**Small earth observation satellite for video**

**Who needs it, and why**
- Mapping and disaster agencies want video and wide still images of places they choose, from satellites cheap enough to fly as a group.

**What it must do, from a 500 km orbit**
- Ground pixel of 1 m or finer; swath of at least 20 km.
- Aim up to 30° off the vertical within 60 s, even with any one pointing actuator failed.
- At least 200 W in full sun, on a 28 V supply.

**Launch**
- 90 kg class; the launch slot allows 100 kg.
- Stowed within 950 × 600 × 960 mm, everything included.
- Withstand 20 g along any axis.
- Mates with four M10 release bolts on a 200 × 156 mm rectangle. The adapter leaves 80 mm free below its bolt faces.
- Electrically dead until the launcher lets go: two independent breaks in flight, and a third during ground handling.

**In orbit**
- Vacuum, with sun and shade on every orbit. No repair.
- Any solar panel that unfolds must take 30 N m at its root once open.

**Handling**
- Our hoist rings and ground stand use M8 threads.

**Volume and cost**
- 5 satellites a year.
- Aim: €3 million each, of which at most €250,000 for structure, mechanisms and our own circuit boards.

**Who makes it**
- We are a small satellite builder with our own metal shop and electronics bench.
- We have no autoclave, and 5 a year won't pay for moulds or press tools.

**Design reasoning**

## What the brief turns into

- **Optics.** 1 m from 500 km is 2 µrad. A 4.5 µm pixel behind 2,500 mm of focal length sees 1.8 µrad, or 0.9 m. At 550 nm a 274 mm aperture resolves about the same (λ/D = 2.0 µrad).
- **Launch.** 90 kg × 20 g = 17.7 kN. With the centre of mass assumed 250 mm above the feet, a side load across the 156 mm spacing pulls one foot with 17.7 × 250 / (2 × 156) = 14.2 kN. That is 3.5 kN in each of its four M6 screws, about 176 MPa.
- **Turning.** 90 kg spread over 0.7 × 0.87 m, plus open panels, gives about 11 kg m² at most.

## Where a 750 mm telescope goes

| Choice | Taken | Rejected, and why |
|---|---|---|
| Telescope | Sunk through the bus, on the base | Standing on the bus: 82 + 380 + 750 = 1,212 mm, against 960 |
| Aiming | Turn the whole satellite | Swinging the telescope 30°: it sweeps about 635 mm through a bus 430 deep and leaves no room for equipment |
| Solar array | Fixed panel and two folding wings | Fixed panel only: 6 columns × 0.6 A × 28 V = 101 W |
| Wing drive | Springs and damper | Gearmotors: drivers, wiring and another failure for a single movement |
| Walls | Ribbed aluminium plate | Carbon sandwich: needs an autoclave, and strains the structure budget |
| Navigation antennas | Leaning 45° | Upright on a 22 mm mount: 82 mm below the feet, against 80 |

The bus is 700 × 430 × 380 mm. Two bulkheads stand beside the telescope. Each carries a shelf, and the right one also carries a wheel and two torque rods. Between them the base keeps a solid band 260 mm deep, where the four feet pull.

## Keeping the mirrors still

The telescope is a two-mirror type with a front corrector and three field lenses. It stands on three titanium A-frames, stiff along their circle and softer across it. It clears the deck by 3.5 mm all round, so the deck can't push it.

A bought carbon-fibre tube, 300 × 1 mm, spaces the mirrors. It grows only 1.5 µm per metre and kelvin. Focus still drifts by an estimated 10 µm/K, so the tube has a 30 W heater and the sensors can be refocused.

Five sensors of 5,120 columns lie in a 115.8 mm row. That spans 23.2 km, or about 22.6 km after an estimated 2.7% of lens distortion.

## Every axis, need against supply

- **Wheels.** Each flywheel stores about 1.2 × 10⁻³ kg m² × 628 rad/s = 0.75 N m s and gives 0.03 N m. A 30° turn takes 2√(0.524 × 11 / 0.03) = 28 s. The fourth wheel is equally inclined to the other three. In place of a failed one it gives 0.03 × 0.577 = 0.017 N m, and the turn takes 37 s. Matched angular-contact bearings carry each rotor.
- **Wings.** Two hinge springs give 0.52 N m stowed and 0.26 N m open. Against a damper of 0.65 N m s/rad, the wing starts at 0.8 rad/s and arrives at 0.4.
- **Release.** Two snubbers screwed to 500 N each, plus an 18 N kick spring, load the release pin with 1,018 N. Friction of 0.15 at eye and bushes needs 2 × 0.15 × 1,018 = 305 N. The puller gives 670 N.
- **Latches.** 30 N m is 15 N m a hinge. At 12.6 mm radius that puts 1.2 kN on each latch pin, which bends it to about 125 MPa against at least 205 MPa yield. The moving leaf sees about 250 MPa at its thinnest section, against 503 MPa yield. Its two M4 screws, 5 mm from the panel's face, take 1.5 kN each, or 171 MPa against 450 MPa for stainless A2-70.
- **Focus.** The M6 × 1 screw needs an estimated 0.05 N m. The geared stepper gives 0.3 N m, or 0.1 at the third of its current that we use. Travel is ±2.5 mm to the stops, of which ±2 is used.

## Materials and processes at five a year

Milling, turning and flat cutting need programs and jigs, but no dies.

| Pieces | Material | Process | What it asks of the shape |
|---|---|---|---|
| Base, deck, front and rear walls | 6061-T6 | Routed from plate | Pockets from one side, 7 mm corners, 3 mm skin |
| Side walls, bulkheads, shelves, posts | 6061-T6 | Milled, drilled in jigs | Ribs that run to the screw pads |
| Hinge leaves, panel feet, tangs | 7075-T6 | Milled | Profiles open to a cutter |
| Snubbers | 7075-T6, cone hard anodised | Turned | One axis |
| Panel skins | 5052-H32, 0.5 mm | Cut from sheet | Flat, bonded to bought honeycomb |
| Baffle tube, collar | 5052-H32, 1.5 mm | Rolled and welded; spun | A straight seam; one simple mandrel |
| Telescope legs, back plate | Titanium grade 2 | Milled | Open windows and pockets |
| Flywheels, shafts, latch pins | Stainless 303 | Turned | As many fits as possible in one chucking |
| Sliding bushes, focus nut | Phosphor bronze | Turned | Seat concentric with bore or thread |
| Diamond pins | Stainless 440C | Turned, hardened, ground | Grinding stock |
| Our circuit boards | FR4 | Etched, reflowed | Flat boards; four lie in milled trays |

In vacuum, the hinges, latches, release pins and focus guides run on a dry film or vacuum grease.

## Bought parts, power and wiring

We buy glass, image sensors, wheel motors, bearings, pin pullers, dampers, solar columns, star trackers, radios, downlink electronics and the cold-gas supply.

Seven 20 Ah cells store 7 × 3.7 × 20 = 518 Wh. About 36 minutes of shade at 200 W uses 120 Wh.

Two separation switches, each on its own cable, hold two power switches in the battery's plus leg open. A safety pin breaks the minus leg until the satellite is on the launcher.

The harness runs along the bays and through the bulkheads' windows. Bushes line the lead holes in base and deck. The wing leads twist along the hinge axes instead of bending across them.

## Closing a bus around a telescope

1. Build wheels, card stack, battery, hinges and panels on the bench. Align the telescope there too, since its shims can't be reached later.
2. Equip the base, then add bulkheads and shelves.
3. Lower in the telescope. Plug in the antennas under the base while the bus is open.
4. Lower the deck and baffle over the telescope, lay the harness and close the walls.
5. Mount the centre panel, hang and fold the wings, reset the release pins through the deck, and tighten the snubbers.

For service the front wall comes off alone; the other walls lie behind the solar panels. Tank filling, battery charging and pin resetting work with the bus closed.

## Check against the brief

| Target | Verdict |
|---|---|
| 1 m pixel | Met by geometry straight down, where ground pixels are customarily stated: 500 km × 4.5 µm / 2,500 mm = 0.9 m. At 30° off the vertical it grows to about 1.05 × 1.25 m. Sharpness to be tested |
| 20 km swath | Met: about 22.6 km, with four blind strips of 32 m at the sensor seams |
| 30° in 60 s, one actuator failed | Met by calculation: 37 s; settling to be tested |
| 200 W at 28 V | Met: 14 × 0.6 × 28 = 235 W, facing the sun |
| 90 kg class, 100 kg limit | Estimated 90.1 kg before harness and board components; to be weighed |
| 950 × 600 × 960 mm | Met: about 833 × 537 × 872 |
| 20 g | To be tested, once the snubbers' preload is raised |
| M10 bolts, 80 mm free | Met: antennas reach 68 mm below the feet |
| Dead until release | Met for all loads on the launcher: two breaks in flight. Only the cells' protection unit and the array's voltage limiter, ahead of the flight breaks, stay on the battery. Not met in handling: off the adapter both switches close, and the safety pin doesn't stop lit panels from feeding the loads. Clips to hold the plungers in aren't in the model yet |
| Vacuum, sun and shade, no repair | Not shown: heat balance and wear life to be worked out, then cycled hot and cold in vacuum |
| 30 N m at an open root | To be proof tested; latch pins, moving leaves and their screws hold by calculation |
| M8 handling | Met: threads in both ends of every corner post. Under the front right one an antenna saddle lies 5.5 mm from the hole, so a stud with a 16 mm collar fits |
| 5 a year, €3 million each, €250,000 of it for our share | Neither sum is costed: quotes and shop hours are still to be added up; plate walls, sheet skins and the absence of moulds serve it |

Weak spots that remain:

- The upper snubber sits at the wing's centre of mass. At 20 g the 2.24 kg wing takes 440 N of its 500 N preload. Scatter in tightening can use up the rest, so the preload must rise; the puller has room for that.
- The secondary mirror's shade blocks 47% of the aperture's width. A smaller one would let sky light straight onto so wide a field.
- The latch notch is 0.3 mm wider than its pin. The hinge springs hold the open wing against its stops, but a hard jolt can rock it. A tapered pin tip would close the gap; the model still has a straight one.
- Spring torque halves by the end of travel, so opening with cold cables needs a test.

design.py (build123d, millimetres) builds the pieces and their assembly, and ends with product, the parts list, where each made piece names the folder of its shop programs. Its other words: bodies: what moves as one, the first standing still; joins: how the copies of a body hold; joints: a tree, each at 0 in the pose drawn; stops: copies that meet at the end of a range; couples: gears, screws, belts and cables; followers: pushed along until they touch; springs: their two ends; cables: drawn only; order: each copy with the way it comes from, and how far; show: about six seconds of the product at work; yearly: how many are made in a year; spec: the ratings, loads, sizes and flows of such a product; drives: what moves each axis; balances: it walks, flies, swims or balances. Part 1 of 6:

FILE: design.py
"""Video imaging satellite of the 90 kg class, stowed: bus, telescope, a fixed solar panel and two sprung wings."""
import math
from dataclasses import dataclass, replace
from functools import cache

from build123d import *


X, Y, Z = Vector(1, 0, 0), Vector(0, 1, 0), Vector(0, 0, 1)
SIDES = (1, -1)  # right, left
ON = (Align.CENTER, Align.CENTER, Align.MIN)
PITCH = {3: 0.5, 4: 0.7, 5: 0.8, 6: 1, 8: 1.25, 10: 1.5}
CLEARANCE = {3: 3.4, 4: 4.5, 5: 5.5, 6: 6.6}
COUNTERBORE = {3: 6.5, 4: 8, 5: 10, 6: 11}
LEAD_IN = 0.3
BOND, SOFT_BOND = 0.2, 1  # play on diameter in a bonded seat, and in one whose silicone takes up the growth of metal against a mirror
ROLLED_BOND = 0.4  # the same at a rolled or wrapped tube, which is glued on in a jig: the paste fills what the tube strays from round
PRESS = 0.02  # a hole that grips a dowel pin is reamed so much under size
SLIP, WIDE_SLIP = 0.04, 0.2  # play on diameter at a pilot in a bored seat and in a milled one

LIFT = 82
BUS_W, BUS_D, BUS_H = 700, 430, 380
BASE_T, DECK_T, WALL_T, SIDE_T, PLATE_T = 16, 12, 10, 14, 10
IN_X, IN_Y, CEILING = BUS_W / 2 - SIDE_T, BUS_D / 2 - WALL_T, BUS_H - DECK_T
ROOM_H, ROOM_MID = CEILING - BASE_T, (CEILING + BASE_T) / 2
SKIN, RIB, RIB_PITCH, POCKET_R, BORDER, RIM = 3, 2, 72, 7, 15, 4
BULKHEAD_X, SHELF_Z, SHELF_L, SOLID_BAND = 174, 212, 318, 260
BULKHEAD_WINDOWS = [(0, 64), (150, 64), (150, 128), (-150, 320), (150, 320)]  # y and z
POST_T, POST_W, POST_DOWEL_Y, POST_SCREW_Y, POST_END = 14, 45, 168, 195, 24
HOIST_Y, HOIST_THREAD, HOIST_DEPTH = 181, 8, 16  # in both ends of each post: hoist rings above, a handling stand below
CLEAT_H, CLEAT_L, CLEAT_ROW = 25, 318, 17
LUG, LUG_SCREW_X, BASE_LUG_X, DECK_LUG_X = (30, 14, 16), 9, (-240, -35, 240), (-110, 110)  # inside the front wall
FRAME_X = IN_X - POST_T / 2
WALL_SCREW_PITCH, SIDE_SCREW_Y, POST_ROW_Y, POST_ROW_Z = 68, (-110, 0, 110), 172, (-132, -80, 80, 132)
SLOT_X, SLOT_Z, SLOT_W, SLOT_H, SLOT_DEPTH, COVER_T = -266, 52, 120, 32, 4, 2
TEST_WINDOW = (72, 18)
DOWEL_D, DOWEL_L, DOWEL_DEPTH = 6, 16, 8
LOCATOR_D, LOCATOR_L, BULKHEAD_DOWEL_Y = 4, 20, 155  # dowels, each pressed in for half its length
DIAMOND_LAND, DIAMOND_UNDER, DIAMOND_FLANK = 1, 0.03, 30  # a diamond pin's head: width of its lands, how far under size, slope of its flanks
DIAMOND_OVER = 0.01  # its shank is so much over size, and grips as an m6 dowel does
DECK_BORE, CUBE, CUBE_AT = 312, 15, (-324, -150)
# The side walls, which the backs of the wings warm, wear blankets. The front wall and the base stay bare: their paint radiates the heat of the units.
WALL_BLANKET_T, PEEP_HOLE, EARTH_AT = 1, 5.5, [(1, -182, 371), (-1, -47, 63), (-1, -70, 55)]  # side, y and z
VENT_AT, VENT_D, VENT_H, VENT_THREAD, VENT_PITCH = (-145, 55), 24, 9, 12, 1
VENT_BORE, VENT_HOLE = 7, 2.5

PANEL_H, PANEL_Z, CENTRE_W, WING_W = 680, 12, 700, 490
CORE_T, FACE_T, FRAME_W, HARD_POINT = 9, 0.5, 10, (22, 44)
PANEL_T = CORE_T + 2 * FACE_T
FILM_T, CELL_BOND = 0.1, 0.15  # under the cells: polyimide of 50 microns on its adhesive, and silicone
CELL_Z = PANEL_T / 2 + FILM_T + CELL_BOND
CENTRE_Y, WING_X, WING_Y = 260, 404, 226  # inner faces, and the wing's root edge
CELL_ROWS, CELL_H, CELL_PITCH, CELL_T, CELL_GAP = 13, 46, 52.5, 0.6, 13
WING_STRINGS, WING_CELL_W, CENTRE_STRINGS, CENTRE_CELL_W = 4, 111, 6, 105
INSERT_D, INSERT_ARM, FOOT_X, FOOT_Z, CORE_VENT = 40, 22, 2 * (CENTRE_CELL_W + CELL_GAP), (76, 328), 2
WING_LEAD_Z, CENTRE_LEAD_Z, LATCH_LEAD_Z = 290, PANEL_Z + PANEL_H / 2 - 2.5 * CELL_PITCH, (32, 140)
FOOT_W, FOOT_FLANGE, FOOT_PAD, FOOT_BLADE, FOOT_REACH = 26, 4, 8, 1.2, 22

# Wing hinge, about its own axis
HINGE_X, HINGE_Y, HINGE_Z, WING_SWING = 374, 230, (86, 508), 90
HINGE_OUT = WING_X - HINGE_X
FIXED_EDGE, MOVING_EDGE, LEAF_FOOT, LEAF_FOOT_H, LEAF_FOOT_FROM, LEAF_SCREW_Z = CENTRE_W / 2 - HINGE_X, WING_Y - HINGE_Y, 9, 30, 29, 10
EAR_R, EAR_IN, EAR_OUT, EAR_REACH, LUG_R, LUG_LOW, LUG_TOP, ARM_FROM, LEAF_FILLET = 8, 8.5, 11.5, 26, 14, 1, 6, 21, 7
PIN_D, BUSH_BORE, BUSH_D, BUSH_GRIP, ARBOR_D, END_PLAY, HINGE_FLOAT = 5, 5.06, 8, 0.04, 17, 0.05, 1
FIXED_ARM, ABUTMENT_R, ABUTMENT_D, FIXED_ABUTMENT_L, MOVING_ABUTMENT_L = 122, 17, 3, 8, 10
WIRE, COIL_R, COIL_PITCH, COILS, SPRING_LEG, SPRING_WIND = 1.3, 10, 1.35, 5, 16, 180
LEG_ANGLE = math.degrees(math.asin((COIL_R + (WIRE + ABUTMENT_D) / 2) / ABUTMENT_R))
STOP_THREAD, STOP_L, STOP_NOSE = 4, 16, -MOVING_EDGE - FIXED_EDGE - 2 * LEAF_FOOT
DAMPER_D, DAMPER_L, DAMPER_Z, DAMPER_SHAFT, DAMPER_LUG_T, DAMPER_SCREW_Y = 22, 14, 17.5, 6, 3, (12, 19)  # on each lower hinge
CRANK_R, CRANK_Z, CRANK_T, CRANK_PEG, CRANK_REACH = 25, 14, 2.5, 3, 4
LATCH_THREAD, LATCH_PITCH, LATCH_D, LATCH_BORE, LATCH_Z = 10, 1, 14, 6.6, 3.25
LATCH_IN, LATCH_OUT, LATCH_SEAT, LATCH_TOP = -FIXED_EDGE - LEAF_FOOT, -FIXED_EDGE, 18.5, 28  # from the hinge's axis
LATCH_TIP, LATCH_NOTCH, LATCH_DROP = 5, 5.3, 3
SENSOR_THREAD, SENSOR_PITCH, SENSOR_L, SENSOR_GAP, SENSOR_Y = 5, 0.5, 25, 0.5, 24

# Hold-down, about the tang's middle on the side wall's inner face, x outward
HOLD_Y, HOLD_Z, HOLD_L, HOLD_W, HOLD_H, HOLD_TAIL = WING_Y - WING_W / 2, 310, 63, 58, 24, 16
TANG_W, TANG_T, TANG_TIP, TANG_FOOT, TANG_SCREW_Y = 12, 2, -29, (6, 44, 12), 17
PULLER_X, PULLER_D, PULLER_L, PULLER_GLAND, PULLER_PIN, PULLER_STROKE, RESET_PLUG, RELEASE_SENSOR_AT = -17, 32, 64, 2, 6, 12, 6, (-25, 4.5)
TANG_EYE, EYE_MOUTH, TANG_SLOT, TANG_PLAY, TANG_SWAY = 7, 8, 7, 1, 7  # the tang sways forward as the wing swings out
RELEASE_BUSH_D, RELEASE_BUSH_L, RELEASE_GAP = 8, 8, TANG_T + TANG_PLAY  # the bushes to ISO 3547
EYE_PLAY = (TANG_EYE - PULLER_PIN) / 2
SNUBBER_Z, SNUBBER_THREAD, SNUBBER_PITCH, SNUBBER_D, SNUBBER_TIP, CUP_D, CUP_HOLE, CUP_DEPTH = 40, 10, 1, 8, 2, 4, 1.5, 3
KICK_STROKE, KICK_BORE, KICK_NOSE, KICK_HEAD_X, KICK_PLUG = 4, 6.8, 4, -37, 8

# Coil springs: wire, outside, active coils, free length, fitted length
LATCH_SPRING, KICK_SPRING, FOCUS_SPRING = (0.4, 4.2, 8, 15, 8), (0.8, 6.3, 7, 22, 16), (1.4, 17.5, 4, 36, 26)

BAFFLE_D, BAFFLE_H, BAFFLE_T, COLLAR_D, COLLAR_H, COLLAR_LEDGE, SEAM, TUBE_SEAM = 324, 410, 1.5, 400, 68, 2.5, 0.2, 90
BAFFLE_RING_T, VANE_BORE, VANE_DEPTH, RIM_BORE, RIM_T, COLLAR_BEND = 6, 284, 20, 311, 3, 3

# Telescope: Ritchey-Chretien with a front corrector and three field lenses of fused silica
# Its focal length is 2500, so that a pixel of 4.5 microns spans 1.8 microradians. Over the flat field of 2.6 degrees the blur is 3 to 5 microns rms.
APERTURE, FOCAL_Z, PRIMARY_Z, SECONDARY_Z = 274, 125, 275, 705
PRIMARY_CURVE, SECONDARY_CURVE, PRIMARY_CONIC, SECONDARY_CONIC, CORRECTOR_CURVES = 1122, 339, -1.053, -3.02, (-2300, -2270)
# Each lens: diameter, height of its upper vertex, thickness there, upper and lower radius (plus: the centre lies above; 0: flat)
LENSES, LENS_LAND = [(108, 232, 13, -187, 0), (112, 176, 6, 187, -375), (116, 149, 6, 135, -405)], 2
BARREL_D, BARREL_NECK, BARREL_LOW, BARREL_TOP, BARREL_STEPS, BOND_HOLE = 124, 114, 133, 227, (141, 167, 210), 2.5
LENS_RING_THREAD, LENS_RING_PITCH, LENS_RING_T, LENS_THREAD_L, SPANNER_HOLE, LENS_PILOT = 120, 1, 5, 6, 1.5, 1
PRIMARY_D, PRIMARY_BACK, SECONDARY_D, SECONDARY_T, CORRECTOR_D, CORRECTOR_T = 278, 246, 88, 12, 280, 14
LEG_CIRCLE, LEG_SPREAD, LEG_T, LEG_STRUT, LEG_PAD_T, LEG_HEAD, LEG_DOWEL_Y = 250, 90, 12, 13, 3, 17, 11
BACK_Z, BACK_T, BACK_BORE, BACK_LIP, LIGHTENING_D, LIGHTENING_CIRCLE, TUBE_VENT = 210, 22, 124, 3, 36, 216, 7
TUBE_D, TUBE_T, TUBE_TOP, SPIDER_H, VANE_T, VANE_H, SPIDER_HUB = 300, 1, 762, 36, 3, 20, 64
TUBE_BORE, LIP_D, SPIDER_Z = TUBE_D - 2 * TUBE_T, TUBE_D + 3, TUBE_TOP - SPIDER_H
HEATER_T, HEATER_Z, BLANKET_T, BLANKET_Z, BLANKET_TOP = 0.25, 236, 2, 250, 722
HEATER_D = TUBE_D + BOND + 2 * HEATER_T
FLANGE_D, FLANGE_T, FLANGE_CIRCLE, BEAM_D, HUB_D, HUB_TOP = 150, 6, 140, 114, 124, 282
SHADE_D, SHADE_SEAT, SHADE_KNEE, SHADE_TOP, SHADE_MOUTH = 118, 16, 325, 500, 76
HOOD_D, HOOD_T, HOOD_Z, CELL_D, CELL_LIP, CELL_PILOT, CELL_CIRCLE, CELL_FLOAT = 130, 1.5, 605, 102, 2, 20, 44, 1
SHIM_D, SHIM_T, GUARD_BORE, GUARD_T, CENTRING_Z, CENTRING_THREAD, CENTRING_L, KEY_HOLE = 12, 2, 85, 1.5, SPIDER_Z + 5.5, 4, 10, 5.5
CELL_TOP, CELL_MOUTH = SPIDER_Z - SHIM_T, SECONDARY_Z + 2
CORRECTOR_PLAY, GASKET_T, GASKET_SQUEEZED, CLAMP_RING_T = 0.5, 1, 0.8, 2
CORRECTOR_Z = TUBE_TOP - GASKET_SQUEEZED - CORRECTOR_T

# Focus. The controller stays 0.5 off both stops by the position sensor, and moves with a third of the motor's current.
FOCUS_TRAVEL, FOCUS_USED, FOCUS_THREAD, FOCUS_PITCH, GUIDE_CIRCLE, GUIDE_D, GUIDE_BUSH_D, GUIDE_BUSH_L = 2.5, 2, 6, 1, 188, 10, 14, 64
GUIDE_THREAD, GUIDE_STUD, GUIDE_PILOT, GUIDE_RELIEF, GUIDE_SLOT, GUIDE_LAND, DRY_FILM = 8, 18, 5, 11, 10.8, 8, 0.015
MOTOR_PLATE_Z, MOTOR_PLATE_T, CARRIAGE_Z, CARRIAGE_T, SENSOR_BOARD_Z, LOBE_R, CARRIAGE_R = 74, 8, 106, 10, 120, 13, 83
GUIDE_BUSH_Z, THRUST_Z, COUPLING_D = MOTOR_PLATE_Z + MOTOR_PLATE_T + FOCUS_TRAVEL, MOTOR_PLATE_Z + 14, 12
MOTOR_D, MOTOR_L, MOTOR_PILOT, MOTOR_SHAFT, NUT_D, NUT_FLANGE = 30, 56, 16, 5, 11, 3
SET_SCREW_Z, SHAFT_FLAT, SHAFT_END = MOTOR_PLATE_Z + 10.5, 2, MOTOR_PLATE_Z + 13
POSITION_SENSOR_AT, POSITION_THREAD, POSITION_PITCH, POSITION_L = (0, 66), 12, 1, 45
SENSOR_BOARD, SENSOR_BOARD_R, SENSOR_BOARD_HOLES, SENSOR_PLUG_AT, BOARD_T = (140, 64), 4, (128, 52), (-28, -23), 1.6
CHIP, CHIP_PACKAGE, CHIP_PITCH, CHIPS = (23, 13.5), (23.1, 20), 23.2, 5
COLD_RIB, CARRIAGE_POCKET, FLEX_WAY = (116, 22), (96, 44, 7), (26, 1)
COWL_BORE, COWL_CIRCLE, COWL_WALL, COWL_FOOT, COWL_ROOF, COWL_TOP, COWL_GAP = 153, 160, 1.5, 10, 135, 155, 1

# Reaction wheel, about its axis on the mounting face; 0.7 N m s at 6000 rpm, its bearings greased for vacuum
WHEEL_D, WHEEL_CIRCLE, WHEEL_BASE_T, WHEEL_COVER_D, WHEEL_H, WHEEL_WALL, WHEEL_FLANGE_T = 128, 118, 6, 108, 50, 2, 3
BEARING_BORE, BEARING_D, BEARING_W, BEARING_Z, BEARING_CLEAR = 8, 22, 7, (10, 25), 19
TOWER_D, TOWER_H, STATOR_D, STATOR_Z, STATOR_H, MAGNET_D, MAGNET_BORE, MAGNET_H = 36, 32, 77, 20, 8, 86, 78, 10
FLYWHEEL_D, RIM_Z, WEB_Z, WEB_T, SHAFT_PILOT, SHAFT_FLANGE, SHAFT_SHOULDER, RETAINER_T = 100, 19, 42, 3, 10, 28, 12, 2
WHEEL_BOARD_Z, WHEEL_BOARD_D, WHEEL_BOARD_BORE, WHEEL_PEDESTAL, WHEEL_SOCKET_Z, WHEEL_SOCKET_THREAD = 10, 100, 42, 60, 14, 8
SOCKET_BLOCK, SOCKET_BLOCK_SCREWS, NOTCH_PLAY, WHEEL_SOCKET_PITCH = (7, 24, 15), 17, 0.3, 0.75
NOTCH_W, NOTCH_H = SOCKET_BLOCK[1] + 2 * NOTCH_PLAY, SOCKET_BLOCK[2] + NOTCH_PLAY
WHEEL_PLUG_R, WHEEL_PLUG_ANGLE, PHASE_PLUG_ANGLE = 40, 33, -35
HALL_R, HALL_H = 37, 7  # the Hall latches stand on the board and reach up to just under the magnets' inner edge

# The two tilted units on the deck face the Earth and carry sixteen radiators each: phased arrays for the downlink
WEDGE_TILT, WEDGE_FACE, WEDGE_TOE, WEDGE_LAND, WEDGE_WALL, WEDGE_WEB = 54.7, 120, 6, 10, 7, 4
WEDGE_RUN, WEDGE_RISE = WEDGE_FACE * math.cos(math.radians(WEDGE_TILT)), WEDGE_FACE * math.sin(math.radians(WEDGE_TILT))
ARRAY_AT, ARRAY_AZIMUTH = [(254, -142), (285, 82)], -35
CASE_W, CASE_H, CASE_R, CASE_WALL, CASE_FLANGE_T, CASE_TOP_T, CASE_BORE, TEST_PORT_AT = 100, 40, 8, 3, 4, 5, 76, (-39.5, 39.5)
CONE_D, CONE_TOP_D, CONE_H, STUB_D, STUB_L, STUB_PITCH = 96, 80, 18, 11, 14, 15
FEED_HOLE, FEED_Y, FEED_X, MODULE_W, MODULE_H = 12, 26, -42, 70, 18
LEAD_HOLE, LEAD_BUSH_BORE, LEAD_BUSH_FLANGE = 9, 6, (14, 1.5)

# Fittings under the base: x, y and, if it leans, the direction
STRAIGHT_AT = [(0, -182), (-187, -10), (187, -10), (-268, 178), (20, 160)]
LEANING_AT, LEAN = [(-278, -182, -58), (208, -156, -105), (300, -170, -90)], 45  # the last leaves room for a stand's collar at the corner post's thread
MOUNT_D, MOUNT_H, MOUNT_POST, MOUNT_FLANGE_T, ANTENNA_THREAD, COAX_HOLE = 40, 22, 19, 4, 8, 8.5
SADDLE_W, SADDLE_FACE, SADDLE_TOE, SADDLE_HEEL = 38, 40, (22, 6), 18
COMMAND_ANTENNA, NAVIGATION_ANTENNA, ANTENNA_NECK = (25, 56), (36, 74), 14  # radome, length
BEACON_STEPS = [(ANTENNA_NECK, 9), (36, 26), (24, 36), (ANTENNA_NECK, 55), (19, 66)]  # each diameter, and the height that it ends at
SUN_SENSOR_AT = [(256, -168, -90), (260, 158, 0), (200, 162, 90), (-208, 180, 90)]  # one head looks down, the other that way
BRACKET_AT, BRACKET_FACE, BRACKET_TOE, BRACKET_HEEL = [(290, -120, 0), (-298, -132, 180)], 56, (26, 12), 18
BRACKET_WALL, BRACKET_FLOOR = 5, 8  # round its window
SUN_FLANGE, SUN_SENSOR, SUN_HOOD = (46, 46, 3), (40, 30, 21), (20, 5)
SUN_WINDOW, SUN_SCREW_Y = 9, 19
SUN_EYE_AT, SUN_EYE = (-311, -194), (19, 20)  # across flats, height
WHIP_AT, WHIP_DROP, WHIP_L, WHIP_D = (28, -196), 19, 146, 2.5
REAR_WHIP_AT, REAR_WHIP_BOX, REAR_WHIP_L = (-50, 196), (24, 70, 26), 300
SEPARATION_GRID, SEPARATION_D, SEPARATION_H, SEPARATION_PILOT, SWITCH_AT, SWITCH_TRAVEL = (200, 156), 50, 14, 20, [(0, 90), (0, -95)], 3
THRUSTER_AT, THRUSTER_THREAD, THRUSTER_PITCH, THRUSTER_D, THRUSTER_H = (24, 25), 12, 1, 18, 30  # under the centre of mass with the wings open
FILL_AT, FILL_STUB, FILL_STUB_L = (146, -55), 8, 7  # the fill and drain valve, in the thruster's thread
# Two star trackers look crosswise through one slot, 59 degrees apart, and pass between the antennas: no fitting comes within 35 degrees of either's axis.
TRACKER_X, TRACKER_Y, TRACKER_SLOT, TRACKER_TILT, TRACKER_MOUTH_Z = -243, 87, (68, 134), 30, -7
TRACKER_AIMS = [(7, -29, 40), (-7, 29, 235)]  # each mouth from the slot's middle, and the azimuth that it looks to
TRACKER_W, TRACKER_HOOD, TRACKER_L, TRACKER_DOWEL_D, TRACKER_DOWEL_L, TRACKER_DOWEL_OUT = 58, 62, 116, 3, 14, 5
STAND_L, STAND_H, STAND_T, STAND_FROM, STAND_SCREW_PITCH, STAND_DOWEL_PITCH = 70, 96, 12, 8, 26, 48

# Equipment
TRAY_W, TRAY_L, TRAY_H, TRAY_WALL, TRAY_FLOOR, TRAY_LEDGE, TRAY_R, TRAY_NOTCH, TRAYS, LID_T = 112, 124, 22, 3, 2, 6, 7, 72, 4, 3
CARD, CARD_HOLES, SCREW_HOLE, TIE_GRID, SOCKET_Y = (104, 116), (92, 104), 3.2, (120, 84), -58
SOCKET_W, SOCKET_H, SOCKET_SCREWS, SOCKET_SCREW_Y = 69.4, 12.5, 63.5, 4.94  # D-sub 37 and 62, shell 4 of IEC 60807
SOCKET_FOOT, SOCKET_NOSE, PLUG_EAR, PLUG_W, PLUG_L, TRAY_PAD = 3, 7, 3, 54, 31, 12.5
BATTERY_CELL, BATTERY_CELLS, BATTERY_Y, BATTERY_LIFT, TERMINAL_Y, TERMINAL_H = (36, 64, 150), 7, 161, 17, 18, 5
END_PLATE_W, END_PLATE_T, END_RECESS, END_SHIM, TIE_ROD_Y, TIE_ROD_Z, TIE_ROD_L, LINK_T = 86, 12, 5, 3, 37, (44, 134), 290, 2
END_PLATE_X, END_PLATE_H = BATTERY_CELLS * BATTERY_CELL[0] / 2 + END_SHIM - END_RECESS, BATTERY_LIFT + BATTERY_CELL[2] + 3
BATTERY_PAD_D, BATTERY_PAD_T, HEATER_LEAD = 14, 3, (-100, 89)
CAP_WALL, CAP_SKIRT, CAP_H, CAP_TAB, CABLE_LUG_L, BATTERY_HEATER = 2, 10, 15, 4, 21, (230, 78)
PROCESSOR, TRANSCEIVER, TRANSMITTER, GAS_MODULE = (96, 96, 130), (130, 84, 56), (100, 110, 56), (98, 98, 170)
GYROSCOPE, MAGNETOMETER, PROTECTION, UNIT_FLANGE_T, UNIT_INSET, PLUG_H = (70, 60, 40), (60, 32, 24), (44, 56, 18), 5, 6, 14
ROD_D, ROD_L, ROD_FEET, ROD_HEIGHT = 20, 200, (140, 32), 14
SOCKET_X, SOCKET_THREAD, SOCKET_PITCH, SOCKET_RISE, SOCKET_ARM = 300, 12, 1, 24, 22


def bus(x, y, z):
    return Vector(x, y, z + LIFT)


def frame(origin, z=Z, x=None):
    """A place on the bus, with its own z along z."""
    return Plane(bus(*origin), x_dir=x or (Y if abs(z.X) > 0.9 else X), z_dir=z).location


def ring(count, circle, z=0, start=0):
    return [Rot(Z=start + 360 * k / count) * Pos(circle / 2, 0, z) for k in range(count)]


def grid(dx, dy, z=0):
    return [Pos(x, y, z) for x in sorted({-dx / 2, dx / 2}) for y in sorted({-dy / 2, dy / 2})]


def each(frames, places):
    return [f * p for f in frames for p in places]


FLIP, TO_X, TO_Y = Rot(X=180), Rot(Y=90), Rot(X=-90)  # turn z to -z, to +x and to +y


@dataclass
class Screws:
    """Screws of one size. Each place is where a head bears, the shank along its -z; grip is what it clamps."""

    d: int
    length: int
    grip: float
    places: list
    kind: str = "ISO4762"

    def on(self, frames):
        return replace(self, places=each(frames, self.places))

    def within(self, place):
        """As the piece at that place sees them."""
        return self.on([place.inverse()])


# Where the plates and units lie. A plate's own z runs from its smooth face toward its ribs.
BASE, DECK = frame((0, 0, 0)), frame((0, 0, BUS_H), -Z)
FRONT, REAR = frame((0, -BUS_D / 2, BUS_H / 2), Y), frame((0, BUS_D / 2, BUS_H / 2), -Y)
SIDE = {s: frame((s * BUS_W / 2, 0, BUS_H / 2), -s * X) for s in SIDES}
BULKHEAD = {s: frame((s * BULKHEAD_X, 0, ROOM_MID), -s * X) for s in SIDES}
SHELF = {s: frame((s * (BULKHEAD_X + IN_X) / 2, 0, SHELF_Z), -Z) for s in SIDES}
POSTS = [frame((s * IN_X, t * (IN_Y - POST_W / 2), ROOM_MID), -s * X, s * t * Z) for s in SIDES for t in SIDES]
CLEATS = [frame((s * FRAME_X, 0, z), way, s * X) for z, way in ((BASE_T, Z), (CEILING, -Z)) for s in SIDES]
DOWELS = [frame((s * FRAME_X, t * POST_DOWEL_Y, z), way) for z, way in ((BASE_T, Z), (CEILING, -Z)) for s in SIDES for t in SIDES]
LUGS = [frame((x, LUG[1] / 2 - IN_Y, z), s * Z, s * X) for xs, z, s in ((BASE_LUG_X, BASE_T, 1), (DECK_LUG_X, CEILING, -1)) for x in xs]
HOISTS = [frame((s * FRAME_X, t * HOIST_Y, z), way) for z, way in ((BASE_T, -Z), (CEILING, Z)) for s in SIDES for t in SIDES]
SLOT = frame((SLOT_X, -BUS_D / 2 + SLOT_DEPTH, SLOT_Z), -Y)
VENT = frame((-BUS_W / 2, *VENT_AT), -X)
TEST_SOCKET = frame((SLOT_X, -IN_Y, SLOT_Z), Y)
SOCKET_SPOTS = [(s, WING_LEAD_Z) for s in SIDES] + list(zip(SIDES, LATCH_LEAD_Z)) + [(1, CENTRE_LEAD_Z)]
ARRAY_SOCKETS = [frame((s * SOCKET_X, BUS_D / 2, z), Y, s * X) for s, z in SOCKET_SPOTS]

CENTRE = frame((0, CENTRE_Y + PANEL_T / 2, PANEL_Z + PANEL_H / 2), Y, -X)
WING = {s: frame((s * (WING_X + PANEL_T / 2), WING_Y - WING_W / 2, PANEL_Z + PANEL_H / 2), X, Y) for s in SIDES}
PANEL_FEET = [frame((k * FOOT_X, BUS_D / 2, z), Y, Vector(k * FOOT_X, 0, z - sum(FOOT_Z) / 2).normalized()) for k in (-1, 0, 1) for z in FOOT_Z]
HINGE = {s: [frame((s * HINGE_X, HINGE_Y, z), s * Z, s * X) for z in HINGE_Z] for s in SIDES}
HINGES, LOWER_HINGES, UPPER_HINGES = HINGE[1] + HINGE[-1], [HINGE[s][0] for s in SIDES], [HINGE[s][1] for s in SIDES]
LATCH, ABUTMENT = Pos(0, 0, LATCH_Z) * Rot(Y=-90), Rot(Z=FIXED_ARM) * Pos(ABUTMENT_R, 0)
LATCH_SENSOR = Pos(-MOVING_EDGE - LEAF_FOOT - SENSOR_GAP, SENSOR_Y) * Rot(Y=-90)
STOP = Pos(FIXED_EDGE + LEAF_FOOT, HINGE_OUT + PANEL_T / 2) * TO_X
CRANK_END = Pos(CRANK_R, MOVING_EDGE + LEAF_FOOT / 2, LUG_TOP)
HOLD_DOWNS = [frame((s * IN_X, HOLD_Y, HOLD_Z), Z, s * X) for s in SIDES]
PULLER = Pos(PULLER_X, 0, -HOLD_H / 2) * FLIP
RELEASE_BUSHES = [Pos(PULLER_X, 0, z) for z in (-RELEASE_GAP / 2 - RELEASE_BUSH_L, RELEASE_GAP / 2)]
SNUBBERS = each(HOLD_DOWNS, [Pos(SIDE_T, 0, t * SNUBBER_Z) * TO_X for t in SIDES])
RESET_PLUGS = each(HOLD_DOWNS, [Pos(PULLER_X, 0, BUS_H - HOLD_Z)])

AXIS = frame((0, 0, 0))
LEGS = each([AXIS], ring(3, LEG_CIRCLE, BASE_T, 30))
GUIDES = ring(3, GUIDE_CIRCLE, 0, 90)
TO_MASTER = Rot(Z=-150)  # turns x from the second guide toward the first
SET_SCREW = Pos(0, 0, SET_SCREW_Z) * TO_X
CENTRING = [p * TO_X for p in ring(3, CELL_PILOT, CENTRING_Z, 60)]
RETAINER = Pos(0, 0, THRUST_Z + BEARING_W - TOWER_H) * Rot(Z=30)
POSITION_SENSOR = frame((*POSITION_SENSOR_AT, CARRIAGE_Z - FOCUS_TRAVEL - SENSOR_GAP), -Z)
WEDGE_TOP = Pos(-WEDGE_RUN / 2, 0, WEDGE_TOE + WEDGE_RISE / 2) * Rot(Y=WEDGE_TILT)
WEDGES = [frame((x, y, BUS_H)) * Rot(Z=ARRAY_AZIMUTH) for x, y in ARRAY_AT] + [frame((275, 35, BASE_T)) * Rot(Z=-45)]
ARRAYS = each(WEDGES[:2], [WEDGE_TOP])
STUBS = [Pos((i - 1.5) * STUB_PITCH, (j - 1.5) * STUB_PITCH, CASE_H + CONE_H) for i in range(4) for j in range(4)]
WHEELS = {"x": frame((BULKHEAD_X, -100, 112), X, -Y), "y": frame((250, IN_Y, 112), -Y, Z), "z": frame((254, 84, SHELF_Z), Z, Y), "skew": WEDGES[2] * WEDGE_TOP * Rot(Z=180)}
WHEEL_BLOCK = Pos(WHEEL_COVER_D / 2 - WHEEL_WALL + SOCKET_BLOCK[0] / 2, 0, WHEEL_BASE_T)
WHEEL_SOCKET = WHEEL_BLOCK * Pos(SOCKET_BLOCK[0] / 2, 0, WHEEL_SOCKET_Z - WHEEL_BASE_T) * TO_X

MOUNTS = [frame((x, y, 0), -Z) for x, y in STRAIGHT_AT]
SADDLES = [frame((x, y, 0)) * Rot(Z=turn) * FLIP for x, y, turn in LEANING_AT]
SADDLE_TOP = Pos(SADDLE_TOE[0], 0, SADDLE_TOE[1]) * Rot(Y=LEAN) * Pos(-SADDLE_FACE / 2, 0)
BRACKETS = [frame((x, y, 0)) * Rot(Z=turn) * FLIP for x, y, turn in BRACKET_AT]
BRACKET_TOP = Pos(BRACKET_TOE[0], 0, BRACKET_TOE[1]) * Rot(Y=LEAN) * Pos(-BRACKET_FACE / 2, 0)
FLAT_SENSORS = [frame((x, y, 0)) * Rot(Z=turn) * FLIP for x, y, turn in SUN_SENSOR_AT]
SUN_SENSORS, SUN_EYE_PLACE = FLAT_SENSORS + each(BRACKETS, [BRACKET_TOP]), frame((*SUN_EYE_AT, 0), -Z)
REAR_WHIP = frame((*REAR_WHIP_AT, 0), -Z, Y)
FITTINGS = SADDLES + BRACKETS + [REAR_WHIP]  # screwed on from inside
SEPARATION_FEET = [BASE * p * FLIP for p in grid(*SEPARATION_GRID)]
SWITCHES, WHIP = [frame((x, y, BASE_T)) for x, y in SWITCH_AT], frame((*WHIP_AT, 0), -Z)
TRACKER_FEET = [frame((TRACKER_X + x, TRACKER_Y + y, 0)) * Rot(Z=azimuth + 90) for x, y, azimuth in TRACKER_AIMS]
TRACKER_LEAN = Pos(0, 0, TRACKER_MOUTH_Z) * Rot(X=-TRACKER_TILT) * Rot(Z=180)
STAND = Pos(-(TRACKER_W + STAND_T) / 2, STAND_FROM + STAND_L / 2, BASE_T)
TRACKERS, TRACKER_STANDS = each(TRACKER_FEET, [TRACKER_LEAN]), each(TRACKER_FEET, [STAND])
TRACKER_SIDE = Pos(TRACKER_W / 2, 0, (TRACKER_HOOD + TRACKER_L) / 2) * TO_X

# Dowels. Each place lies in the joint, its z into the piece that the dowel is pressed in.
LEG_DOWELS = [Pos(), Pos(0, LEG_DOWEL_Y, BACK_Z - LEG_PAD_T - BASE_T) * FLIP]
STAND_DOWELS = [Pos(0, 8 + t * STAND_DOWEL_PITCH / 2) for t in SIDES]
BULKHEAD_DOWELS = {s: [frame((s * (BULKHEAD_X - PLATE_T / 2), t * BULKHEAD_DOWEL_Y, BASE_T)) for t in SIDES] for s in SIDES}
BASE_DOWELS = each(TRACKER_STANDS, STAND_DOWELS) + BULKHEAD_DOWELS[1] + BULKHEAD_DOWELS[-1] + each(LEGS, LEG_DOWELS[:1])
HEAD_DOWELS = each(LEGS, LEG_DOWELS[1:])
# A round dowel places each bulkhead and each star tracker; a diamond pin only keeps it from turning, so their distance may stray.
DIAMOND_PINS = [BULKHEAD_DOWELS[s][1] for s in SIDES]
ROUND_DOWELS = each(TRACKER_STANDS, STAND_DOWELS) + [BULKHEAD_DOWELS[s][0] for s in SIDES] + each(LEGS, LEG_DOWELS[:1]) + HEAD_DOWELS

BASE_LEADS, DECK_LEADS = MOUNTS + FLAT_SENSORS + FITTINGS, each(WEDGES[:2], [Pos(FEED_X, FEED_Y)])
THRUSTER, FILL_VALVE = frame((*THRUSTER_AT, BASE_T)), frame((*FILL_AT, BASE_T))

STACK = frame((-250, 88, SHELF_Z))
TRAY_PLACES = [STACK * Pos(0, 0, k * TRAY_H) for k in range(TRAYS)]
BOARD_PLACES = each(TRAY_PLACES, [Pos(0, 0, TRAY_LEDGE)])
FRONT_SOCKET = Pos(0, SOCKET_Y, BOARD_T)
REAR_SOCKET = Rot(Z=180) * FRONT_SOCKET  # on the power board only
CARD_SOCKETS = [BOARD_PLACES[0] * FRONT_SOCKET, BOARD_PLACES[0] * REAR_SOCKET] + each(BOARD_PLACES[1:], [FRONT_SOCKET])
BATTERY = frame((0, BATTERY_Y, BASE_T))
END_PLATES = [BATTERY * Rot(Z=turn) * Pos(END_PLATE_X, 0) for turn in (0, 180)]
CELL_PLACES = [BATTERY * Pos((k - 3) * BATTERY_CELL[0], 0, BATTERY_LIFT) * Rot(Z=180 * k) for k in range(BATTERY_CELLS)]
TERMINAL_Z = BATTERY_CELL[2] + TERMINAL_H
LINKS = [BATTERY * Pos((k - 3.5) * BATTERY_CELL[0], (-1) ** (k + 1) * TERMINAL_Y, BATTERY_LIFT + TERMINAL_Z) for k in range(1, BATTERY_CELLS)]
POLES = [cell * Pos(0, y, TERMINAL_Z) * Rot(Z=turn) for cell, y, turn in ((CELL_PLACES[0], -TERMINAL_Y, 180), (CELL_PLACES[-1], TERMINAL_Y, 215))]  # plus, minus
BATTERY_HEATER_AT = BATTERY * Pos(0, -BATTERY_CELL[1] / 2, sum(TIE_ROD_Z) / 2) * Rot(X=90)
PROTECTION_AT = END_PLATES[1] * Pos(END_PLATE_T, 0, 89) * TO_X
PROCESSOR_AT, TRANSCEIVER_AT = frame((-112, -150, BASE_T)), frame((-250, -82, BASE_T))
TRANSMITTER_AT, GAS_MODULE_AT = frame((228, -98, SHELF_Z)), frame((112, -150, BASE_T))
WALL_UNITS = [frame((s * IN_X, -20, 160), -s * X) for s in SIDES]
RODS = [frame((0, IN_Y, 250), -Y), frame((BULKHEAD_X, 0, 330), X), frame((BULKHEAD_X, -182, 250), X, Z)]


def unit_feet(size):
    return grid(size[0] - 2 * UNIT_INSET, size[1] - 2 * UNIT_INSET, UNIT_FLANGE_T)


def plate_joints(z, way, bulkhead_rows):
    """The screws that draw the base or the deck onto the bulkheads, and those for the cleats."""
    rows = ((BULKHEAD_X - PLATE_T / 2, bulkhead_rows), (FRAME_X, (65, 130)))
    return [frame((s * x, t * y, z), way) for x, ys in rows for s in SIDES for t in SIDES for y in ys]


# Screws. Those of the outer walls lie sunk in their counterbores. Every thread without a lock nut is set with thread-locker.
SUNK = 4.5
SIDE_FACE = BUS_W / 2 - SUNK
EDGE_ROWS = [(s * (IN_X + SIDE_T / 2), BUS_H / 2 + k * WALL_SCREW_PITCH) for s in SIDES for k in range(-2, 3)]
BULKHEAD_ROWS = [(s * (BULKHEAD_X - PLATE_T / 2), ROOM_MID + dz) for s in SIDES for dz in (-140, -30, 140)]
SIDE_SPOTS = [(y, z) for y in SIDE_SCREW_Y for z in (BASE_T + CLEAT_ROW, SHELF_Z - PLATE_T / 2, CEILING - CLEAT_ROW)]
SIDE_SPOTS += [(t * POST_ROW_Y, ROOM_MID + dz) for t in SIDES for dz in POST_ROW_Z]
FRONT_SCREWS = Screws(4, 14, WALL_T - SUNK, [frame((x, SUNK - BUS_D / 2, z), -Y) for x, z in EDGE_ROWS])
REAR_SCREWS = Screws(4, 14, WALL_T - SUNK, [frame((x, BUS_D / 2 - SUNK, z), Y) for x, z in EDGE_ROWS + BULKHEAD_ROWS])
SIDE_SCREWS = Screws(4, 18, SIDE_T - SUNK, [frame((s * SIDE_FACE, y, z), s * X) for s in SIDES for y, z in SIDE_SPOTS])
BONDING_SCREWS = Screws(3, 18, SIDE_T - 3.5, [frame((BUS_W / 2 - 3.5, y, z), X) for y, z in ((-35, 35), (-48, 29))])
EARTH_SCREWS = Screws(5, 8, WALL_BLANKET_T, [frame((s * (BUS_W / 2 + WALL_BLANKET_T), y, z), s * X) for s, y, z in EARTH_AT], "ISO7380")
BASE_SCREWS = Screws(4, 16, BASE_T - 8, plate_joints(8, -Z, (62, 92, 125, 185)))
DECK_SCREWS = Screws(4, 16, DECK_T - SUNK, plate_joints(BUS_H - SUNK, Z, (117, 185)))
LUG_SCREWS = Screws(4, 16, 8, [Pos(0, 0, -8) * FLIP])
LUG_WALL_SCREWS = Screws(3, 20, LUG[1], [Pos(s * LUG_SCREW_X, LUG[1] / 2, LUG[2] / 2) * TO_Y for s in SIDES])
POST_SCREWS = Screws(5, 16, 6, [frame((s * FRAME_X, t * POST_SCREW_Y, z), way) for z, way in ((BASE_T - 6, -Z), (CEILING + 6, Z)) for s in SIDES for t in SIDES])
SHELF_SCREWS = Screws(4, 18, PLATE_T, [frame((s * (BULKHEAD_X - PLATE_T), y, SHELF_Z - PLATE_T / 2), -s * X) for s in SIDES for y in SIDE_SCREW_Y])
COVER_SCREWS = Screws(3, 8, COVER_T, grid(SLOT_W - 14, 0, COVER_T), "ISO7380")
TEST_SCREWS = Screws(3, 8, 3, grid(TEST_WINDOW[0] + 14, 0, 3))

FOOT_SCREWS = Screws(4, 12, FOOT_FLANGE, [Pos(FOOT_REACH - 5, y, FOOT_FLANGE) for y in (-7, 7)])
PANEL_SCREWS = Screws(5, 20, PANEL_T, [Pos(0, 0, CENTRE_Y - BUS_D / 2 + PANEL_T)], "ISO7380")
FIXED_SCREWS = Screws(4, 18, LEAF_FOOT, [Pos(FIXED_EDGE + LEAF_FOOT, HINGE_OUT + PANEL_T / 2, t * LEAF_SCREW_Z) * TO_X for t in SIDES])
MOVING_SCREWS = Screws(4, 18, LEAF_FOOT, [Pos(HINGE_OUT + PANEL_T / 2, MOVING_EDGE + LEAF_FOOT, t * LEAF_SCREW_Z) * TO_Y for t in SIDES])
DAMPER_SCREWS = Screws(3, 16, DAMPER_Z + DAMPER_LUG_T - EAR_OUT, [Pos(FIXED_EDGE + LEAF_FOOT / 2, y, DAMPER_Z + DAMPER_LUG_T) for y in DAMPER_SCREW_Y])
TANG_SCREWS = Screws(4, 14, TANG_FOOT[0], [Pos(WING_X - IN_X - TANG_FOOT[0], t * TANG_SCREW_Y, (TANG_FOOT[2] - TANG_T) / 2) * Rot(Y=-90) for t in SIDES])
HOLD_SCREWS = Screws(4, 18, SIDE_T - SUNK, [Pos(SIDE_T - SUNK, t * 24, 0) * TO_X for t in SIDES])
PULLER_SCREWS = Screws(3, 8, 3, each([PULLER], grid(0, PULLER_D + 12, 3)))

BAFFLE_SCREWS = Screws(4, 18, DECK_T, [AXIS * p * FLIP for p in ring(6, 358, CEILING, 30)])
LEG_SCREWS = Screws(6, 20, BASE_T - 7, [p * FLIP for p in grid(0, LEG_SPREAD, 7 - BASE_T)])
BACK_SCREWS = Screws(6, 30, BACK_T - 7 + LEG_PAD_T, [Pos(0, 0, BACK_Z + BACK_T - 7 - BASE_T)])
HUB_SCREWS = Screws(4, 14, FLANGE_T, ring(6, FLANGE_CIRCLE, BACK_Z + BACK_T + FLANGE_T))
BARREL_SCREWS = Screws(4, 14, FLANGE_T, [p * FLIP for p in ring(6, FLANGE_CIRCLE, BACK_Z - FLANGE_T, 30)])
TUBE_SCREWS = Screws(3, 6, TUBE_T, [p * TO_X for z in (BACK_Z + 12, SPIDER_Z + 10) for p in ring(6, TUBE_D, z, 15)], "ISO7380")
CELL_WASHER, CELL_SEAT = (9, CLEARANCE[4], 2), SPIDER_Z + 11
CELL_SCREWS = Screws(4, 20, CELL_SEAT + CELL_WASHER[2] - CELL_TOP, ring(3, CELL_CIRCLE, CELL_SEAT + CELL_WASHER[2]))
GUARD_SCREWS = Screws(3, 6, GUARD_T, [p * FLIP for p in ring(3, 95.5, CELL_MOUTH - GUARD_T, 60)], "ISO7380")
CLAMP_SCREWS = Screws(3, 8, CLAMP_RING_T, ring(6, 289, TUBE_TOP + CLAMP_RING_T, 30), "ISO7380")
GUIDE_SCREWS = Screws(4, 16, MOTOR_PLATE_T, [p * Pos(0, 0, MOTOR_PLATE_Z) * FLIP for p in GUIDES])
MOTOR_SCREWS = Screws(3, 10, MOTOR_PLATE_T - 3.5, ring(3, 24, MOTOR_PLATE_Z + MOTOR_PLATE_T - 3.5, 90))
COWL_SCREWS = Screws(3, 16, CARRIAGE_T, [p * FLIP for p in ring(3, COWL_CIRCLE, CARRIAGE_Z, 30)])
NUT_SCREWS = Screws(3, 10, NUT_FLANGE, [p * FLIP for p in ring(2, 20, CARRIAGE_Z - NUT_FLANGE)])
SENSOR_BOARD_SCREWS = Screws(3, 8, BOARD_T, grid(*SENSOR_BOARD_HOLES, SENSOR_BOARD_Z + BOARD_T))

WHEEL_SCREWS = Screws(4, 16, WHEEL_BASE_T + WHEEL_FLANGE_T, ring(4, WHEEL_CIRCLE, WHEEL_BASE_T + WHEEL_FLANGE_T, 45))

WHEEL_COVER_SCREWS = Screws(3, 8, WHEEL_FLANGE_T, ring(3, WHEEL_CIRCLE, WHEEL_BASE_T + WHEEL_FLANGE_T, 60))
BLOCK_SCREWS = Screws(3, 8, 2.5, [p * FLIP for p in grid(0, SOCKET_BLOCK_SCREWS, -2.5)])
WHEEL_BOARD_SCREWS = Screws(3, 8, BOARD_T, ring(3, 52, WHEEL_BOARD_Z + BOARD_T, 60), "ISO7380")
RETAINER_SCREWS = Screws(3, 8, RETAINER_T, ring(3, 29, TOWER_H + RETAINER_T), "ISO7380")
HOUSING_SCREWS = Screws(3, 20, THRUST_Z + BEARING_W + RETAINER_T - MOTOR_PLATE_Z - MOTOR_PLATE_T, each([RETAINER], RETAINER_SCREWS.places), "ISO7380")
FLYWHEEL_SCREWS = Screws(3, 8, WEB_T, ring(4, 20, WEB_Z + WEB_T), "ISO7380")

WEDGE_SCREWS = Screws(4, 18, DECK_T, [Pos(x, y, -DECK_T) * FLIP for x in (-56, -26) for y in (-48, 48)])
SKEW_SCREWS = WEDGE_SCREWS.on(WEDGES[2:])
CASE_SCREWS = Screws(4, 10, CASE_FLANGE_T, grid(106, 106, CASE_FLANGE_T))
CONE_SCREWS = Screws(3, 30, MODULE_H + CASE_TOP_T, [p * FLIP for p in ring(4, 84, CASE_H - CASE_TOP_T - MODULE_H, 45)])

MOUNT_SCREWS = Screws(3, 10, MOUNT_FLANGE_T, ring(3, 30, MOUNT_FLANGE_T, 90))
FITTING_SCREWS = Screws(3, 20, BASE_T - 4, [p * FLIP for p in grid(0, 22, 4 - BASE_T)])
SUN_SCREWS = Screws(3, 8, SUN_FLANGE[2], grid(0, 2 * SUN_SCREW_Y, SUN_FLANGE[2]))
SEPARATION_SCREWS = Screws(6, 16, 7, ring(4, 38, 7))
STAND_SCREWS = Screws(5, 20, BASE_T - 6, [Pos(0, 8 + t * STAND_SCREW_PITCH / 2, 6 - BASE_T) * FLIP for t in SIDES])
TRACKER_SCREWS = Screws(4, 20, STAND_T, each([TRACKER_SIDE], grid(38, 42, STAND_T)))
TRACKER_DOWELS = each([TRACKER_SIDE], grid(0, 42))

CARD_SCREWS = Screws(3, 6, BOARD_T, grid(*CARD_HOLES, TRAY_LEDGE + BOARD_T))
SOCKET_FOOT_SCREWS = Screws(3, 10, SOCKET_FOOT + BOARD_T, [Pos(0, SOCKET_SCREW_Y) * p for p in grid(SOCKET_SCREWS, 0, SOCKET_FOOT)])
JACK_SCREWS = Screws(3, 8, PLUG_EAR, [Pos(0, -SOCKET_NOSE - PLUG_EAR) * p * Rot(X=90) for p in grid(SOCKET_SCREWS, 0, SOCKET_H / 2)])
STACK_STUDS = Screws(4, 100, TRAYS * TRAY_H + LID_T, grid(*TIE_GRID, TRAYS * TRAY_H + LID_T), "ROD")  # the trays lift off them under the closed deck
STUD_END = 8
BATTERY_PADS = [Pos(END_PLATE_T / 2, t * 26) for t in SIDES]
END_PLATE_SCREWS = Screws(5, 20, BASE_T - 8 + BATTERY_PAD_T, each(BATTERY_PADS, [Pos(0, 0, 8 - BASE_T) * FLIP]))
TERMINAL_SCREWS = Screws(4, 8, LINK_T, grid(0, 2 * TERMINAL_Y, TERMINAL_Z + LINK_T))
PROTECTION_SCREWS = Screws(3, 8, 3, grid(0, PROTECTION[1] - 8, 3))
CAP_SCREWS = Screws(3, 10, CAP_TAB, grid(2 * END_PLATE_X + END_PLATE_T, END_PLATE_W - 9, END_PLATE_H + CAP_TAB))
TIE_RODS = [Pos(0, t * TIE_ROD_Y, z) * TO_X for t in SIDES for z in TIE_ROD_Z]
UNITS = ((PROCESSOR_AT, PROCESSOR), (TRANSCEIVER_AT, TRANSCEIVER), (GAS_MODULE_AT, GAS_MODULE), (TRANSMITTER_AT, TRANSMITTER))
UNIT_SCREWS = Screws(4, 12, UNIT_FLANGE_T, [at * p for at, size in UNITS for p in unit_feet(size)])
WALL_UNIT_SCREWS = Screws(4, 18, SIDE_T - SUNK, [p * FLIP for p in grid(32, 0, SUNK - SIDE_T)])
ROD_SCREWS = Screws(4, 12, UNIT_FLANGE_T, grid(*ROD_FEET, UNIT_FLANGE_T))


# Features that many pieces share. Each works on the piece that is being built.


def bore(places, d, top, bottom):
    if places:
        with Locations(*[p * Pos(0, 0, bottom) for p in places]):
            Cylinder(d / 2, top - bottom, align=ON, mode=Mode.SUBTRACT)


def boss(places, d, top, bottom):
    with Locations(*[p * Pos(0, 0, bottom) for p in places]):
        Cylinder(d / 2, top - bottom, align=ON)


def block(places, length, width, top, bottom, mode=Mode.ADD):
    with Locations(*[p * Pos(0, 0, bottom) for p in places]):
        Box(length, width, top - bottom, align=ON, mode=mode)


def seat(places, d, top, bottom):
    """A reamed or bored hole with a lead-in at its top."""
    bore(places, d, top, bottom)
    with Locations(*[p * Pos(0, 0, top - LEAD_IN) for p in places]):
        Cone(d / 2, d / 2 + LEAD_IN, LEAD_IN, align=ON, mode=Mode.SUBTRACT)


def drill_point(places, d, bottom):
    with Locations(*[p * Pos(0, 0, bottom) * FLIP for p in places]):
        Cone(d / 2, 0, 0.3 * d, align=ON, mode=Mode.SUBTRACT)


def dowel_holes(places, d, depth):
    seat(places, d, 0, -depth)
    drill_point(places, d, -depth)


def locators(places):
    """The holes that dowels are pressed into."""
    dowel_holes([p * FLIP for p in places], LOCATOR_D - PRESS, LOCATOR_L / 2)


def countersink(places, d, mouth):
    with Locations(*[p * FLIP for p in places]):
        Cone(mouth / 2, d / 2, (mouth - d) / 2, align=ON, mode=Mode.SUBTRACT)


def lead_holes(places, thick):
    """For a cable bush, whose flange lies sunk under the fitting that its lead goes to."""
    bore(places, LEAD_HOLE, 0, -thick)
    bore(places, LEAD_BUSH_FLANGE[0] + WIDE_SLIP, 0, -LEAD_BUSH_FLANGE[1])


def pass_holes(screws, sunk=0):
    bore(screws.places, CLEARANCE[screws.d], 1, -screws.grip - 0.5)
    if sunk:
        bore(screws.places, COUNTERBORE[screws.d], sunk, 0)


def blind_thread(places, d, top, bottom):
    bore(places, d, top, bottom)
    bore(places, d - PITCH[d], top, bottom - 2.5 * PITCH[d])


def tap_holes(screws, through=0):
    """The screws' threads: through so much metal, or blind and two pitches past the tips."""
    if through:
        bore(screws.places, screws.d, 1 - screws.grip, -screws.grip - through)
    else:
        blind_thread(screws.places, screws.d, 1 - screws.grip, -screws.length - 2 * PITCH[screws.d])


def half_section(*corners):
    """The outline of a turned piece, from corners (diameter, z) or (diameter, z, chamfer)."""
    spots, outline = [Vector(c[0] / 2, c[1]) for c in corners], []
    for k, (corner, spot) in enumerate(zip(corners, spots)):
        beside = (spots[k - 1], spots[(k + 1) % len(spots)])
        outline += [spot + (b - spot).normalized() * corner[2] for b in beside] if len(corner) > 2 else [spot]
    return Plane.XZ * Face(Wire.make_polygon(outline))


def sleeve(outside, inside, top, bottom, edge=LEAD_IN):
    return half_section((inside, bottom, edge), (outside, bottom, edge), (outside, top, edge), (inside, top, edge))


def concave_corners(sketch):
    face = sketch.faces()[0]
    around = [Vector(math.cos(k * math.pi / 8 + 0.1), math.sin(k * math.pi / 8 + 0.1)) * 0.2 for k in range(16)]
    return [v for v in sketch.vertices() if sum(face.is_inside(Vector(v) + step) for step in around) > 8]


def seen_from(place, *screws):
    return [s.within(place) for s in screws]


def spots_of(place, others):
    return [place.inverse() * p for p in others]


def pad(place, margin, length=0, width=0):
    """Metal that the pockets of a ribbed plate leave: a margin round a point or a rectangle."""
    return place.position.X, place.position.Y, margin, length / 2, width / 2


def pads(*screws):
    return [pad(p, s.d + 2) for s in screws for p in s.places if -s.grip - 1 < p.position.Z < s.grip + BASE_T + 1]


def rib_bays(length, width, border):
    """The rooms between a plate's evenly spaced ribs, each as x0, x1, y0, y1."""

    def rows(size, edge):
        span = size - 2 * edge + RIB
        count = round(span / RIB_PITCH)
        pitch = span // count
        return [((k - count / 2) * pitch + RIB / 2, (k + 1 - count / 2) * pitch - RIB / 2) for k in range(count)]

    return [(*xs, *ys) for xs in rows(length, border[0]) for ys in rows(width, border[1])]


def around_pads(bay, kept):
    """A bay, or the largest pockets that it falls into when ribs run to the pads in it."""
    x0, x1, y0, y1 = bay
    if min(x1 - x0, y1 - y0) <= 2 * POCKET_R + 1:
        return []
    gap = lambda middle, half, low, high: max(low + POCKET_R - middle - half, middle - half - high + POCKET_R, 0)
    kept = [p for p in kept if math.hypot(gap(p[0], p[3], x0, x1), gap(p[1], p[4], y0, y1)) < p[2] + POCKET_R - 0.01]
    if not kept:
        return [bay]
    x, y, margin, half_x, half_y = kept[0]
    split = lambda low, high, middle, half: [(low, min(high, math.floor(middle - half))), (max(low, math.ceil(middle + half)), high)]
    ways = [[(*xs, y0, y1) for xs in split(x0, x1, x, half_x + margin)], [(x0, x1, *ys) for ys in split(y0, y1, y, half_y + margin)]]
    for turn in map(math.radians, range(15, 76, 10) if margin > RIB_PITCH else [45]):
        dx, dy = half_x + (margin + POCKET_R) * math.cos(turn) - POCKET_R, half_y + (margin + POCKET_R) * math.sin(turn) - POCKET_R
        ways.append([(*xs, *ys) for xs in split(x0, x1, x, dx) for ys in split(y0, y1, y, dy)])
    ways = [[pocket for part in way for pocket in around_pads(part, kept[1:])] for way in ways]
    return max(ways, key=lambda way: sum((b[1] - b[0] - RIB) * (b[3] - b[2] - RIB) for b in way))


@cache
def pocket_outline(length, width):
    with BuildSketch() as outline:
        RectangleRounded(length, width, POCKET_R)
    return outline.face()


def pockets(bays, kept, floor=SKIN):
    sizes = {}
    for x0, x1, y0, y1 in [pocket for bay in bays for pocket in around_pads(bay, kept)]:
        sizes.setdefault((x1 - x0, y1 - y0), []).append(Pos((x0 + x1) / 2, (y0 + y1) / 2, floor))
    return [place * pocket_outline(*size) for size, places in sizes.items() for place in places]


def ribs(length, width, border, kept):
    """Pockets a plate from its inner face down to its skin."""
    extrude(pockets(rib_bays(length, width, border), kept), BASE_T, dir=Z, mode=Mode.SUBTRACT)


# Bus structure


@cache
def make_base():
    """Left solid between the bulkheads, where the four separation feet carry the whole satellite through the launch."""
    size = (2 * IN_X, 2 * IN_Y)
    sunk = seen_from(BASE, BASE_SCREWS, POST_SCREWS, LUG_SCREWS.on(LUGS), LEG_SCREWS.on(LEGS), SKEW_SCREWS, STAND_SCREWS.on(TRACKER_STANDS), END_PLATE_SCREWS.on(END_PLATES), FITTING_SCREWS.on(FITTINGS))
    tapped = seen_from(BASE, UNIT_SCREWS, MOUNT_SCREWS.on(MOUNTS), SUN_SCREWS.on(FLAT_SENSORS), SEPARATION_SCREWS.on(SEPARATION_FEET))
    leads, feet = spots_of(BASE, BASE_LEADS), spots_of(BASE, SEPARATION_FEET)
    threaded, dowels = spots_of(BASE, SWITCHES + [WHIP, SUN_EYE_PLACE]), spots_of(BASE, BASE_DOWELS)
    slot = Pos(TRACKER_X, TRACKER_Y)
    kept = [pad(Pos(), RIB, 2 * BULKHEAD_X, SOLID_BAND), pad(slot, 3, *TRACKER_SLOT)] + [pad(p, LEAD_BUSH_FLANGE[0] / 2) for p in leads + threaded] + [pad(p, LOCATOR_D + 2) for p in dowels]
    with BuildPart() as base:
        Box(*size, BASE_T, align=ON)
        with BuildSketch(slot):
            RectangleRounded(*TRACKER_SLOT, POCKET_R)
        extrude(amount=BASE_T, mode=Mode.SUBTRACT)
        for screws in sunk:
            pass_holes(screws, BASE_T)
        for screws in tapped:
            tap_holes(screws)
        lead_holes(leads, BASE_T)
        bore(threaded, ANTENNA_THREAD, 0, -BASE_T)
        bore(spots_of(BASE, [THRUSTER, FILL_VALVE]), THRUSTER_THREAD, 0, -BASE_T)
        seat(feet, SEPARATION_PILOT, 0, -9)
        dowel_holes(spots_of(BASE, DOWELS[:4]), DOWEL_D + PRESS, DOWEL_DEPTH)
        dowel_holes(dowels, LOCATOR_D + PRESS, LOCATOR_L / 2 + 2)
        bore(spots_of(BASE, HOISTS[:4]), HOIST_THREAD + 1, BASE_T, 0)
        ribs(*size, (POST_T, RIM), kept + pads(*sunk, *tapped))
    return base.part


@cache
def make_deck():
    size = (2 * IN_X, 2 * IN_Y)
    sunk, plain = seen_from(DECK, DECK_SCREWS, POST_SCREWS, LUG_SCREWS.on(LUGS)), seen_from(DECK, BAFFLE_SCREWS, WEDGE_SCREWS.on(WEDGES[:2]))
    leads, resets = spots_of(DECK, DECK_LEADS), spots_of(DECK, RESET_PLUGS)
    with BuildPart() as deck:
        Box(*size, DECK_T, align=ON)
        Cylinder(DECK_BORE / 2, DECK_T, align=ON, mode=Mode.SUBTRACT)
        for screws in sunk:
            pass_holes(screws, DECK_T)
        for screws in plain:
            pass_holes(screws)
        lead_holes(leads, DECK_T)
        dowel_holes(spots_of(DECK, DOWELS[4:]), DOWEL_D + PRESS, DOWEL_DEPTH)
        bore(spots_of(DECK, HOISTS[4:]), HOIST_THREAD + 1, DECK_T, 0)
        bore(resets, RESET_PLUG, 0, -DECK_T)
        ribs(*size, (POST_T, RIM), [pad(Pos(), DECK_BORE / 2 + RIM)] + [pad(p, LEAD_BUSH_FLANGE[0] / 2) for p in leads + resets] + pads(*sunk, *plain))
    return deck.part
